**Hand-over after the visit to the kitchenware chain**

They want a clip-top jar for their own range: airtight, reusable, and sold empty to people who store dry food and put up jam and pickles. Buyers must see the food, and the jar must not take up smell or colour. They plan on 500,000 a year.

What they asked for:

- Holds at least 1.4 litres to the brim.
- Closed, it fits under a shelf with 215 mm clear and takes no more than 150 × 125 mm of shelf, everything included. Cartons should waste little space.
- No more than 1.05 kg empty.
- Takes the flat 97 × 70 mm replacement sealing rings that shops already stock. The ring comes off for washing without tools.
- Opens and closes with no more than 50 N of hand force.
- The lid stays on the jar and opens at least 120°. An empty jar must not tip over with its lid right back.
- No leak when stood upside down full of water for 24 hours. When boiled in a water bath it must let air out, then hold the vacuum as it cools, and the user must be able to break that vacuum by hand.
- Used from the fridge to boiling water, and washed often in between.
- About 4,000 closings, which is daily use for ten years.
- Food contact to EC 1935/2004.

Cost: €1.80 ex works, complete. They were firm on this.

Our works does strip and wire forming, press work, die-cutting, injection moulding, turning, spot welding, finishing and assembly. Our usual suppliers cover glass, castings, plastics, rubber, springs, fasteners, plating and print.

## Design

**What the jar has to do**

The hard part is pressing a lid evenly onto a soft ring, with one hand, on a vessel whose sizes wander. The food must be seen, must not stain the jar, and gets boiled in it. Clear polypropylene stands the boil but is cloudy and creeps under a steady clamp. I choose soda-lime glass for jar and lid and buy both, since a glassworks blows and presses them far below what we could.

Glass brings its own condition: moulded sizes vary by about 1%, nearly 0.9 mm on a 90 mm neck. Whatever clamps the lid must keep its force over that.

Soda-lime jars also stand a sudden change of only some 40 to 60 °C, and boiling water in one from a 5 °C fridge makes 95 °C, which could shatter it and scald someone. So each jar is to be sold with a printed card inside (not in the model yet), which warns the user to warm and cool the glass gradually and never to pour boiling water into a cold jar. It has to be taken out before the first filling, so it is hard to miss.

**The body**

A round jar is easier to blow. But my square section, 113 mm across the flats with 3 mm walls, encloses about 105 cm², and a round one needs 122 mm for the same. Both fit the 125 mm limit. The square takes 7% less carton, so I take it, with large round corners for even glass. The straight part holds 105 cm² × 84 mm = 0.88 litre; heel, shoulder and neck bring it to about 1.5. Another millimetre of wall would add some 145 g and use up the mass allowance.

The base is pushed up 2.5 mm, so the jar stands on a ring and can't rock on its middle. The mouth is 76 mm wide, with a fully rounded rim 8 mm across.

**Squeezing the ring**

The 97 × 70 mm ring sits on the lid's spigot. I make the seat 71 mm, so the ring stretches 1.4% and stays on behind a small bead, yet peels off by hand. It is 2 mm natural rubber, about 40 Shore A.

I aim for about 240 N in all. The rim touches the rubber on an 84 mm circle, 264 mm round, so that is 0.9 N/mm. I draw the rim 0.32 mm into the rubber, 16%. I estimate 18% for a wet ring but only 11 to 12% for a dry one that grips the glass. Reaching 15% dry would take about 360 N, and the wires can't carry that, as shown below.

**Why a wire toggle**

Hinge and latch share the load about equally, so the latch pulls about 127 N when shut. A plain hook would ask that of the hand, against a limit of 50 N. So there has to be leverage.

A riveted strip clamp with a cam would give it, but strip stretches only a few tenths of a millimetre. With glass 0.9 mm out, it would be slack on one jar and overload the next. I let the closure be its own spring: five formed wires, no screws, rivets or separate springs, which also serves the cost. One wire lies in a groove round the neck and one in a groove round the lid. Their legs are formed 12 to 15.5° flatter than they sit, so closing twists the bands through some 4 mm. A millimetre of glass error then changes the force but doesn't remove it.

The lever turns in the neck wire's eyes (A), the catch loop hangs in the lever's coils (B), and its bar pulls on the lid wire's tongue (C). A to B is 17.2 mm and the loop is 35.0 mm long. Going through the straight line stretches the wires 0.8 mm more than at rest. B then rests about 7 mm past the line from A to C, where the coils meet the glass shoulder. The loop's pull passes 3.7 mm on the glass side of A and holds the lever shut.

The handle's tip is 45 mm from A. Starting it open takes 127 × 3.7 / 45 = 10 N, before friction. It ends about 13 mm clear of the wall, so a finger gets behind it. Raised by 110°, the lever gives the loop over 10 mm to clear the tongue's tip.

**Wire size**

At the tongue's root the loop pulls 12.7 mm out from the band. With glass 1 mm too high I estimate 192 N while passing over centre. In 2.3 mm wire (section modulus 1.19 mm³) that gives 96 × 12.7 / 1.19 = 1,020 MPa. Spring-hard 301 stainless yields near 1,400 MPa. The same pull in 2.0 mm wire would give about 1,550 MPa, and a clamp half as strong again would take the 2.3 mm wire to about 1,500. So 2.3 mm and 240 N go together. 2.5 mm wire would be 40% stiffer and pass on more of the glass error. One diameter and one grade for four pieces means one stock to buy.

In both grooves the flank that takes the pull slopes only 3°, so the wire can't wedge itself out. The other flank stands 0.6 mm clear.

**Hinge and open lid**

The neck wire ends in two inward pins behind the neck, and the lid wire's hooks close round them. Each hook narrows to 1.3 mm above its 2.3 mm pin; with an open hook the lid could slide down and jam.

The neck wire's open side has to be tied. I lay a soft wire link over both legs and wrap its ends round them. Annealed 304 takes that tight bend, which spring wire would not. The link's 7 mm tails also stop the open lid, at 183° as drawn; with the wires relaxed and the play taken up I estimate about 213°, still clear of the glass. At 183° the lid, 165 g with its wire and ring, hangs 67 mm outside the standing ring: 11 kg·mm against 33 for the empty jar, so it stays up. Further back the lid hangs closer in.

**Making and assembling**

At 500,000 a year the wires come off a CNC wire former from coil, and are then tumbled and passivated. That asks for bends near one wire diameter inside and ends I can deburr. The ring is one stroke of a steel-rule die in cured sheet, hence one thickness and a tab with rounded corners.

The neck wire is spread into its groove and drawn together in a jig, and the link is wrapped on. The lid gets its wire and then its ring. The warning card is to go in the jar here, a step still to be added. The lid's hooks go on the hinge pins, one slid on and the other sprung. The raised lever springs into the eyes and the loop into the coils. Closing the toggle is the final check.

**Check against the brief**

- Food in view, no smell or colour taken up: met by the clear glass; the rubber ring can take up some of both, and is replaceable. I have to ask the chain if that is enough.
- Capacity 1.4 litres: met, about 1.5.
- Height 215 mm: met, 192 mm over the lid's beads.
- Shelf space 150 × 125 mm: met, 132 mm over hinge hooks and handle, 113 mm the other way, with 7% less carton than a round jar.
- Mass 1.05 kg: met, about 900 g.
- 97 × 70 mm rings, removable: met, on a 71 mm seat.
- Hand force 50 N: to be tested. I estimate a peak near 14 N without friction.
- Lid attached, 120°, no tipping: met, at least 183°.
- Leak, boiling and vacuum: to be tested. The ring's tab lets air in once the latch is undone.
- Fridge to boiling water, washing: not met for a sudden change, hence the warning; to be tested with gradual warming and cooling. This stays open: unless the chain agrees to gradual use only, jar and lid must change to borosilicate glass, at a higher cost. Stainless wire and natural rubber are chosen for boiling and washing.
- 4,000 closings: to be tested, at the stresses above.
- Food contact: to be tested on the bought glass and rubber; the grades are chosen for it.
- €1.80: not costed. Bought glass, a stock ring size, one spring wire and no fasteners serve it. Before release, glass prices, wire, rubber, card, forming and assembly time must be added up against it.

Weak spots:

- A dry ring is squeezed less than I'd like, so the rim must have no dip over 0.15 mm, and incoming glass has to be inspected for that. With the glass a full 1 mm low, I estimate that a dry ring closes dips of only 0.18 mm, so a limit of 0.2 mm would let leaking jars through. The tighter limit may cost rejects at the glassworks.
- Resting 7 mm past the line is more than holding shut needs, and costs extra stretch on every closing. In return the lever rests on the glass without a separate stop.
- Unlatched, the wires spring the lid about 15° ajar, and a thumb must press it down with an estimated 14 N before latching.
- The soft link works close to its yield at the highest load, and needs a pull test. That is open too; if the link gives, it needs thicker wire.

design.py (build123d, millimetres) builds the pieces and their assembly, and ends with product, the parts list, where each made piece names the folder of its shop programs. Its other words: bodies: what moves as one, the first standing still; joins: how the copies of a body hold; joints: a tree, each at 0 in the pose drawn; after: joints that move first; holds_by: the pair that keeps a setting, or hand, or load; stops: copies that meet at the end of a range; order: each copy with the way it comes from, and how far; show: about six seconds of the product at work; set: formed after fitting; slack: loose by nature, but captive; bends: pressed aside as the other moves; in_place: wound, tied or threaded where it sits; carries: the load of its use; yearly: how many are made in a year; spec: the ratings, loads, sizes and flows of such a product.

FILE: design.py
"""Square clip-top jar, 1.5 l: bought glass, a die-cut rubber ring and a closure of five formed wires."""
from math import asin, atan2, cos, degrees, hypot, pi, radians, sin, sqrt, tan

from build123d import *


# Sealing ring: the standard 97 x 70 ring of clip-top jars from 0.35 to 2 l
RING_OD, RING_ID, RING_T, RING_Z = 97, 70, 2, 177
SQUEEZE = 0.16 * RING_T  # the clamp's 240 N sink the rim so far into food-grade rubber of 40 Shore A
TAB_ROOT, TAB_TIP, TAB_OUT, TAB_R, TAB_ANGLE = 22, 13, 8, 4, 118  # pull tab behind the lid

# Jar; rows are (height, half width, squareness: 2 is a circle)
HALF, SQUARE = 56.5, 3.8
HEEL = [(1, 46, 2), (2.5, 49.2, 2.4), (6, 52.7, 3), (12, 55.3, 3.5), (21, HALF, SQUARE)]
WALLS = [(z, HALF, SQUARE) for z in range(32, 117, 12)]
SHOULDER = [(125, 56.2, 3.7), (133, 54.3, 3.3), (140, 51.3, 2.6), (145, 48.7, 2.2), (150, 47, 2), (156, 45.8, 2)]
SEAM_ANGLE, SEAM_R = 45, 0.25  # the mould parts over two corners
FOOT_R, FOOT_W, FOOT_RIBS, RIB_W, RIB_H = 45, 4, 120, 1, 0.3
BAFFLE_R = 34.5  # ring that the blank mould leaves on the base
NECK_R, LIP_R, BEAD_R, NECK_BLEND = 44.8, 46, 47.3, 1.3
COLLAR_Z, BAND_Z, BEAD_Z = 155, 160.5, 168
WALL, FLOOR, PUSH_UP, MOUTH_R = 3, 6, 2.5, 38
CROWN_R = (LIP_R - MOUTH_R) / 2  # the rim is fully rounded, and free of dips over 0.15: a dry ring on low glass closes only 0.18

# Lid; heights from the face that lies on the ring
FLANGE_R, FLANGE_EDGE = 46.5, 2
GROOVE_R, GROOVE_Z = 41, 6.2
TOP_R, TOP_Z, RIM_W = 43.5, 12.7, 4.5
SHELF_Z, PANEL_R, PANEL_Z = 11, 29, 9
BEADS, BEAD_CIRCLE, BEAD_D, LID_SEAM = 150, 42, 1.3, 2.5
SEAT_R = RING_ID / 2 + 0.5  # seat of the standard 97 x 70 ring, which it stretches a little
SPIGOT_H, SPIGOT_WALL, BARB, PANEL_T = 9, 4.5, 1, 4.5

# All wires
WIRE, END_CHAMFER = 2.3, 0.3
BEND = 3.3  # centre-line radius of eyes, coils and corners
PLAY = 0.02  # between wires that bear on each other
RUN, ROOT_R = 5, 4.5  # from the end of a band's arc to the corner of its leg, and that corner's radius
LEVEL, FLEX_R = 3.9, 5  # each leg leaves its band level, then bends the way that the clamp pulls it
FLEX = 12  # these bends are formed so many degrees flatter; the clamp takes that up by twisting the bands
EYE_FLEX, TONGUE_FLEX = 13.5, 15.5  # the same on the latch's shorter legs, so that it balances the hinge and the ring is squeezed evenly

# Wire grooves in the glass
SEAT_SLOPE = 3  # the flank that takes the pull is too flat to wedge the wire out, even when wet
GROOVE_PLAY, FREE_SLOPE = 0.6, 15  # the other flank stands clear, by more than moulded glass varies
GROOVE_CORNER, GROOVE_EDGE = 1, 0.6

# Neck wire and tie link
NECK_BAND_R = NECK_R + WIRE / 2 - PLAY  # drawn tight by the tie link
HINGE_X, HINGE_Y, HINGE_RISE, HINGE_PIN = -56.3, 14.5, 3, 8.5
EYE_Y, EYE_LEG, EYE_RISE, EYE_TOE = 12, 7.8, 14, 10
EYE_WRAP, EYE_BACK = 225, 5.7  # each eye closes onto its leg, and the bridge runs across from there
LINK_X = -49.8
LINK_TAIL, LINK_TWIST = 7, 8  # the tails under the neck wire take up the neck's size; turned outward, they stop the open lid short of the glass

# Lid wire; points from the middle of its band
LID_BAND_R = GROOVE_R + WIRE / 2
HOOK_Y, HOOK_R, HOOK_TAIL, HOOK_SPLAY = 11.2, 2.8, 8.5, 5
HOOK_WRAP, HOOK_WAIST = 225, 1.7  # each hook closes over its pin, so that the lid can't slide down and jam under the tie link
LEG_Y, LEG_H, LEG_LEAN, KNEE_R = 13, 17.5, 4, 11
TONGUE_Y, DIP, DIP_R, TIP = 11.3, Vector(55.3, 10.4, -2.8), 8, Vector(61.7, 9.4, 0.6)

# Lever; angles from straight down, outward is positive
ARM_Y, ARM, ARM_ANGLE, ARM_SPLAY, ARM_PIN = 13, 17.3, -7, 5, 10.5
COIL_WRAP, COIL_STEPS, COIL_TWIST = 308, 4, -10.5
HANDLE, GRIP, GRIP_ANGLE, GRIP_R = 23.5, 10, 21, 12

# Catch loop; waist and bow are (half width, depth under its bar)
LOOP_TOP, LOOP_WAIST, LOOP_BOW, LOOP_R = 14.8, (13.5, 8.5), (18, 16), 6
LOOP_PIN = 10.5
PRELOAD = 0.2  # the loop is so much shorter than it sits


def band(radius, hinge_y, latch_y, toe=0):
    """The corners of half a band with its two level legs, from the hinge side to the latch side."""
    reach, lead = hypot(radius, RUN), atan2(RUN, radius)
    first, last = pi - asin(hinge_y / reach), asin(latch_y / reach)
    apex = radius / cos((first - last) / 2 - lead)
    corners = [Vector(r * cos(a), r * sin(a), 0) for r, a in ((reach, first), (apex, (first + last) / 2), (reach, last))]
    return [corners[0] - (LEVEL, 0, 0), *corners, corners[-1] + way(90, -toe) * LEVEL]


def groove(root, height, pull, above, below):
    """The (radius, height, blend) corners of a groove from the top down, for a wire that is pulled up (1) or down (-1); above and below are each (outer radius, blend)."""
    corners = []
    for side, (outer, blend) in ((1, above), (-1, below)):
        slope, play = (SEAT_SLOPE, PLAY) if side == pull else (FREE_SLOPE, GROOVE_PLAY)
        z = height + side * (WIRE / 2 * tan(radians(45 - slope / 2)) + play)
        corners += [(outer, z + side * (outer - root) * tan(radians(slope)), blend), (root, z, GROOVE_CORNER)][::side]
    return corners


def way(angle, splay=0):
    """A direction, turned toward +x from straight down by angle, and leaning to +y by splay."""
    a, s = radians(angle), radians(splay)
    return Vector(sin(a) * cos(s), sin(s), -cos(a) * cos(s))


def curl(start, heading, toward, wrap, steps=1, twist=0, radius=BEND):
    """An eye that leaves start along heading and curls toward one side; a twist between its steps leads it past itself."""
    arcs = []
    for _ in range(steps):
        centre = start + toward * radius
        arcs.append(Edge.make_circle(radius, Plane(centre, -toward, heading.cross(toward)), 0, wrap / steps))
        start, heading = arcs[-1] @ 1, arcs[-1] % 1
        toward = (centre - start).normalized().rotate(Axis((0, 0, 0), heading), twist)
    return Wire(arcs)


def across(point):
    """Where a wire from this point crosses the middle plane."""
    return Vector(point.X, 0, point.Z)


def pin_in(eye):
    """Where a pin lies that is pulled up in this eye."""
    top = max((eye @ (k / 200) for k in range(201)), key=lambda p: p.Z)
    return across(top) - (0, 0, WIRE + PLAY)


NECK_BAND, LID_BAND = band(NECK_BAND_R, HINGE_Y, EYE_Y, EYE_TOE), band(LID_BAND_R, LEG_Y, TONGUE_Y)
EYE_WAY, ARM_WAY = way(90 + EYE_RISE, -EYE_TOE), way(ARM_ANGLE, ARM_SPLAY)
EYE = curl(NECK_BAND[-1] + EYE_WAY * EYE_LEG, EYE_WAY, way(180 + EYE_RISE), EYE_WRAP)
COIL = curl(Vector(0, ARM_Y, 0) + ARM_WAY * ARM, ARM_WAY, way(ARM_ANGLE - 90), COIL_WRAP, COIL_STEPS, COIL_TWIST)
LID_Z = RING_Z + RING_T
LID_WIRE_Z = LID_Z + GROOVE_Z
HINGE = Vector(HINGE_X, 0, BAND_Z + HINGE_RISE)
LEG_SLOPE = atan2(HINGE_RISE, NECK_BAND[0].X - HINGE_X)
LINK_AT = Vector(LINK_X, 0, BAND_Z + (NECK_BAND[0].X - LINK_X) * tan(LEG_SLOPE))

# The toggle: the lever turns at A, the loop hangs at B and bears on the tongue at C.
# Its pull passes between A and the glass, and so holds the lever's coils against the shoulder.
PIVOT_A = pin_in(EYE) + (0, 0, BAND_Z)
PIVOT_B = pin_in(COIL) + PIVOT_A
DIP_SIDES = [across(p - DIP).normalized() for p in (LID_BAND[-1], TIP)]
DIP_CENTRE = across(DIP) + (DIP_SIDES[0] + DIP_SIDES[1]) * DIP_R / DIP_SIDES[0].cross(DIP_SIDES[1]).length + (0, 0, LID_WIRE_Z)
CATCH_C = DIP_CENTRE + (PIVOT_B - DIP_CENTRE).normalized() * (DIP_R - WIRE + PRELOAD)
LOOP_L = (CATCH_C - PIVOT_B).length
LOOP_LEAN = degrees(asin((CATCH_C.X - PIVOT_B.X) / LOOP_L))


def whole(half):
    """The centre line of a symmetric wire, from its half on the +y side."""
    return Wire(half.edges() + [e.mirror(Plane.XZ) for e in half.edges()])


def neck_wire_path():
    """Hinge pin, leg, band, teardrop eye and bridge."""
    pin, bridge = Vector(HINGE_X, HINGE_Y, HINGE_RISE), EYE @ 1 + EYE % 1 * EYE_BACK
    with BuildLine() as half:
        FilletPolyline(pin - (0, HINGE_PIN, 0), pin, *NECK_BAND, EYE @ 0, radius=[BEND, FLEX_R, ROOT_R, NECK_BAND_R, ROOT_R, FLEX_R])
        add(EYE)
        FilletPolyline(EYE @ 1, bridge, across(bridge), radius=BEND)
    return whole(half)


def tie_link_path(wrap=180, steps=2):
    """A bar of soft wire, whose ends are wrapped round the neck wire's legs on the jar."""
    hook = curl(Vector(0, HINGE_Y, WIRE), Vector(0, 1, 0), way(0), wrap, steps, LINK_TWIST, WIRE)
    with BuildLine() as half:
        Line(across(hook @ 0), hook @ 0)
        add(hook)
        Line(hook @ 1, hook @ 1 + hook % 1 * (LINK_TAIL + WIRE * radians(180 - wrap)))
    return whole(half)


def lid_wire_path():
    """Tail, waist, hook round the hinge pin, leg, band and tongue."""
    down, inward = way(-LEG_LEAN, -HOOK_SPLAY), way(90 - LEG_LEAN)
    bottom = HINGE + (0, HOOK_Y, -WIRE - PLAY - LID_WIRE_Z)
    hook = curl(bottom - (way(0, -HOOK_SPLAY) + inward) * HOOK_R, down, inward, HOOK_WRAP, radius=HOOK_R)
    waist = hook @ 1 + hook % 1 * HOOK_WAIST
    with BuildLine() as half:
        FilletPolyline(waist - down * HOOK_TAIL, waist, hook @ 1, radius=HOOK_R)
        add(hook)
        FilletPolyline(hook @ 0, hook @ 0 - down * LEG_H, *LID_BAND, DIP, TIP, across(TIP), radius=[KNEE_R, FLEX_R, ROOT_R, LID_BAND_R, ROOT_R, FLEX_R, DIP_R, BEND])
    return whole(half)


def lever_path():
    """Pin, arm, coil and handle."""
    knee = COIL @ 1 + COIL % 1 * HANDLE
    tip = knee + way(GRIP_ANGLE) * GRIP
    with BuildLine() as half:
        FilletPolyline((0, ARM_Y - ARM_PIN, 0), (0, ARM_Y, 0), COIL @ 0, radius=BEND)
        add(COIL)
        FilletPolyline(COIL @ 1, knee, tip, across(tip), radius=[GRIP_R, BEND])
    return whole(half)


def catch_loop_path():
    """Pin, bowed leg, waist and bar."""
    top, waist, bow = (Vector(0, y, LOOP_L - depth) for y, depth in ((LOOP_TOP, 0), LOOP_WAIST, LOOP_BOW))
    with BuildLine() as half:
        FilletPolyline((0, bow.Y - LOOP_PIN, 0), (0, bow.Y, 0), bow, waist, top, across(top), radius=[BEND, LOOP_R, LOOP_R, BEND])
    return whole(half)


def formed(path):
    with BuildPart() as wire:
        with BuildSketch(Plane(path @ 0, z_dir=path % 0)):
            Circle(WIRE / 2)
        sweep(path=path)
        chamfer(wire.faces().filter_by(GeomType.PLANE).edges(), END_CHAMFER)
    return wire.part


def make_neck_wire():
    return formed(neck_wire_path())


def make_tie_link():
    return formed(tie_link_path())


def make_lid_wire():
    return formed(lid_wire_path())


def make_lever():
    return formed(lever_path())


def make_catch_loop():
    return formed(catch_loop_path())


def make_sealing_ring():
    root, tip = sqrt(RING_OD**2 - TAB_ROOT**2) / 2, RING_OD / 2 + TAB_OUT
    with BuildPart() as ring:
        with BuildSketch() as outline:
            Circle(RING_OD / 2)
            Polygon((root, -TAB_ROOT / 2), (tip, -TAB_TIP / 2), (tip, TAB_TIP / 2), (root, TAB_ROOT / 2), align=None)
            fillet(outline.vertices().filter_by(lambda v: v.X > 0), TAB_R)
            Circle(RING_ID / 2, mode=Mode.SUBTRACT)
        extrude(amount=RING_T)
    return ring.part


def jar_form(rows):
    """Heel, walls and shoulder as one smooth solid."""
    turns = [radians(SEAM_ANGLE + a) for a in range(0, 360, 15)]
    with BuildPart() as form:
        for z, half, n in rows:
            points = [Vector(cos(a), sin(a)) * half / (abs(cos(a)) ** n + abs(sin(a)) ** n) ** (1 / n) for a in turns]
            with BuildSketch(Plane.XY.offset(z)):
                with BuildLine():
                    add(Edge.make_spline(points, periodic=True, parameters=list(range(len(points) + 1))))
                make_face()
        loft()
    return form.part


def make_jar():
    rim = RING_Z + SQUEEZE - CROWN_R
    outside = jar_form(HEEL + WALLS + SHOULDER)
    edge = max(outside.edges(), key=lambda e: e.bounding_box().size.Z).trim(0.03, 0.99)
    with BuildPart() as seam:
        with BuildSketch(Plane(edge @ 0, z_dir=edge % 0)):
            Circle(SEAM_R)
        sweep(path=edge)
    room = [(z + FLOOR, half - WALL, n) for z, half, n in HEEL[:-1]] + [(z - 1, half - WALL, n) for z, half, n in WALLS + SHOULDER[:-1]]
    room += [(COLLAR_Z, MOUTH_R + 2, 2), (BAND_Z + 1, MOUTH_R - 0.5, 2)]
    corners = [  # (radius, height, blend)
        (LIP_R, BEAD_Z + 1.5, NECK_BLEND), (BEAD_R, BEAD_Z, NECK_BLEND),  # lip and bead
        *groove(NECK_R, BAND_Z, 1, (BEAD_R, GROOVE_EDGE), (BEAD_R, GROOVE_EDGE)), (BEAD_R, COLLAR_Z, NECK_BLEND),  # wire groove and collar
    ]
    with BuildPart() as jar:
        add(outside)
        with PolarLocations(0, 2):
            add(seam.part)
        with BuildSketch(Plane.XZ):  # neck
            with BuildLine():
                neck = FilletPolyline((LIP_R, rim), *[c[:2] for c in corners], (NECK_R, COLLAR_Z - 2), radius=[c[2] for c in corners])
                Polyline(neck @ 1, (0, COLLAR_Z - 2), (0, rim), (MOUTH_R, rim))
                RadiusArc((MOUTH_R, rim), (LIP_R, rim), CROWN_R)
            make_face()
        revolve(axis=Axis.Z)
        with BuildSketch(Plane.XY.offset(RIB_H)):  # standing ring
            Circle(FOOT_R)
        extrude(amount=HEEL[0][0])
        with BuildSketch():  # its stipple
            with PolarLocations(FOOT_R - FOOT_W / 2, FOOT_RIBS):
                Rectangle(FOOT_W - RIB_W, RIB_W)
        extrude(amount=RIB_H)
        with BuildSketch(Plane.XZ):  # pushed-up base
            with BuildLine():
                dome = TangentArc((0, RIB_H + PUSH_UP), (FOOT_R - FOOT_W, RIB_H), tangent=(1, 0))
                Polyline(dome @ 1, (0, RIB_H), dome @ 0)
            make_face()
        revolve(axis=Axis.Z, mode=Mode.SUBTRACT)
        with Locations((0, 0, (dome @ (BAFFLE_R / (FOOT_R - FOOT_W))).Y)):
            Torus(BAFFLE_R, SEAM_R)
        add(jar_form(room), mode=Mode.SUBTRACT)
        with BuildSketch(Plane.XY.offset(COLLAR_Z)):  # mouth
            Circle(MOUTH_R)
        extrude(amount=rim - COLLAR_Z, mode=Mode.SUBTRACT)
    return jar.part


def make_lid():
    bore, under = SEAT_R - SPIGOT_WALL, PANEL_Z - PANEL_T
    corners = [  # (radius, height, blend)
        (PANEL_R - 1, PANEL_Z, 3), (PANEL_R + 1, SHELF_Z, 3), (TOP_R - RIM_W - 2, SHELF_Z, 2),  # recessed top
        (TOP_R - RIM_W, TOP_Z, 2), (TOP_R, TOP_Z, 1),  # rim
        *groove(GROOVE_R, GROOVE_Z, -1, (TOP_R, GROOVE_EDGE), (FLANGE_R, FLANGE_EDGE)), (FLANGE_R, 0, 1),  # wire groove and flange
        (SEAT_R, 0, 0.3), (SEAT_R, -RING_T - 0.2, 0.5), (SEAT_R + BARB, -RING_T - 1.5, 1.5),  # the ring's seat and barb
        (SEAT_R - 1, -SPIGOT_H, 1.5), (bore + 1, -SPIGOT_H, 1.5), (bore, under, 3),  # hollow spigot
    ]
    with BuildPart() as lid:
        with BuildSketch(Plane.XZ):
            with BuildLine():
                FilletPolyline((0, PANEL_Z), *[c[:2] for c in corners], (0, under), radius=[c[2] for c in corners])
                Line((0, under), (0, PANEL_Z))
            make_face()
        revolve(axis=Axis.Z)
        with Locations((0, 0, TOP_Z - 0.1)), PolarLocations(BEAD_CIRCLE, BEADS):  # beaded edge
            Sphere(BEAD_D / 2)
        with PolarLocations(0, 2, start_angle=-SEAM_ANGLE), Locations((FLANGE_R, 0, LID_SEAM / 2 + 0.5), (TOP_R, 0, TOP_Z - LID_SEAM / 2 - 1)):  # mould seam
            Cylinder(SEAM_R, LID_SEAM)
    return lid.part


if __name__ == "__main__":
    assembly = Compound(children=[
        Location((0, 0, 0)) * make_jar(),  # Jar-1
        Location((0, 0, BAND_Z)) * make_neck_wire(),  # Neck wire-1
        Location(LINK_AT, (0, degrees(LEG_SLOPE), 0)) * make_tie_link(),  # Tie link-1
        Location(PIVOT_A) * make_lever(),  # Lever-1
        Location(PIVOT_B, (0, LOOP_LEAN, 0)) * make_catch_loop(),  # Catch loop-1
        Location((0, 0, LID_Z)) * make_lid(),  # Lid-1
        Location((0, 0, LID_WIRE_Z)) * make_lid_wire(),  # Lid wire-1
        Location((0, 0, RING_Z), (0, 0, TAB_ANGLE)) * make_sealing_ring(),  # Sealing ring-1
    ])

SPRING_WIRE = {"material": "stainless spring steel 301", "finish": "stainless steel", "flexible": True}
GLASS = {"material": "glass", "finish": "clear"}
LEVER_UP, LEVER_END, LOOP_ON, LOOP_OFF, LID_BACK = 110, 159, 68, 122, 183
product = {
    "name": "Square clip-top jar, 1.5 l",
    "yearly": 500000,
    "pieces": {
        "Jar": {"bought": "blown soda-lime glass jar with clip-top neck, square, 1.5 l", **GLASS, "grams": 720},
        "Lid": {"bought": "pressed soda-lime glass lid for a 97 x 70 ring", **GLASS, "grams": 145},
        "Sealing ring": {"folder": "sealing_ring", "material": "rubber NR", "finish": "#c8501e rubber"},
        "Neck wire": {"folder": "neck_wire", **SPRING_WIRE},
        "Tie link": {"folder": "tie_link", "material": "stainless steel 304", "finish": "stainless steel", "set": True},
        "Lid wire": {"folder": "lid_wire", **SPRING_WIRE},
        "Lever": {"folder": "lever", **SPRING_WIRE},
        "Catch loop": {"folder": "catch_loop", **SPRING_WIRE},
    },
    "bodies": {"jar": ["Jar-1", "Neck wire-1", "Tie link-1"], "lid": ["Lid-1", "Lid wire-1", "Sealing ring-1"], "lever": ["Lever-1"], "loop": ["Catch loop-1"]},
    "joins": [
        ["Neck wire-1", "Jar-1", "clamp"],  # the band is drawn tight round the neck, and the tie link keeps it so
        ["Tie link-1", "Neck wire-1", "crimp"],  # its ends are wrapped tight round the legs
        ["Lid wire-1", "Lid-1", "snap"],
        ["Sealing ring-1", "Lid-1", "snap"],
    ],
    "joints": [  # wire pins in closed wire eyes: loose, but captive
        {"name": "lever", "type": "hinge", "on": "jar", "moves": "lever", "at": PIVOT_A, "axis": [0, -1, 0], "range": [0, LEVER_END], "slack": True,
         "after": {"loop": LOOP_OFF},  # the lever is lifted first, with the loop riding on the tongue; only then does the loop swing off
         "holds_by": ["Catch loop-1", "Lid wire-1"]},  # only when shut, past dead centre; raised, it is held by hand or falls back
        {"name": "loop", "type": "hinge", "on": "lever", "moves": "loop", "at": PIVOT_B, "axis": [0, 1, 0], "slack": True},
        {"name": "lid", "type": "hinge", "on": "jar", "moves": "lid", "at": HINGE, "axis": [0, -1, 0], "range": [0, LID_BACK], "slack": True,
         "after": {"lever": LEVER_UP, "loop": LOOP_OFF}, "holds_by": "hand"},  # unlatched, the wires spring it ajar, and a thumb presses it down to latch
    ],
    "stops": [
        {"joint": "lever", "at": 0, "between": ["Lever-1", "Jar-1"]},
        {"joint": "lever", "at": LEVER_END, "between": ["Lever-1", "Lid wire-1"]},
        {"joint": "lid", "at": LID_BACK, "between": ["Lid wire-1", "Tie link-1"]},
    ],
    "bends": [["Lid wire-1", "Catch loop-1"]],  # the tongue takes about half of the 0.8 over dead centre, the other wires and the ring the rest
    "order": [
        {"put": ["Jar-1"]},
        {"put": ["Neck wire-1"], "in_place": "opened"},  # both bands are spread within their spring, and let go in their grooves
        {"put": ["Tie link-1"], "from": [0, 0, 1], "travel": 30},
        {"group": "top", "steps": [{"put": ["Lid-1"]}, {"put": ["Lid wire-1"], "in_place": "opened"}, {"put": ["Sealing ring-1"], "from": [0, 0, -1], "travel": 20}]},
        {"put": ["@top"], "from": [0, 0, 1], "travel": 40},  # one hook is slid onto its pin, then the other is sprung onto its own: each leg gives 3
        {"put": ["Lever-1"], "from": [1, 0, 0], "travel": 30},  # raised, and sprung into the eyes one pin after the other
        {"put": ["Catch loop-1"], "from": [0, 0, 1], "travel": 45},  # sprung into the lever's coils likewise; the toggle is then shut
    ],
    "show": [
        {"move": {"lever": LEVER_UP, "loop": LOOP_ON}, "seconds": 1},
        {"move": {"loop": LOOP_OFF}, "seconds": 0.5},
        {"move": {"lid": 135}, "seconds": 1.5},
        {"move": {"lid": 0}, "seconds": 1.5},
        {"move": {"loop": LOOP_ON}, "seconds": 0.5},
        {"move": {"lever": 0, "loop": 0}, "seconds": 1},
    ],
    "carries": [{"on": ["Jar-1"], "newtons": 20}],
    "spec": {"size": [133, 113, 192], "grams": 900, "loads": [{"joint": "lever", "newtons": 50}]},
}
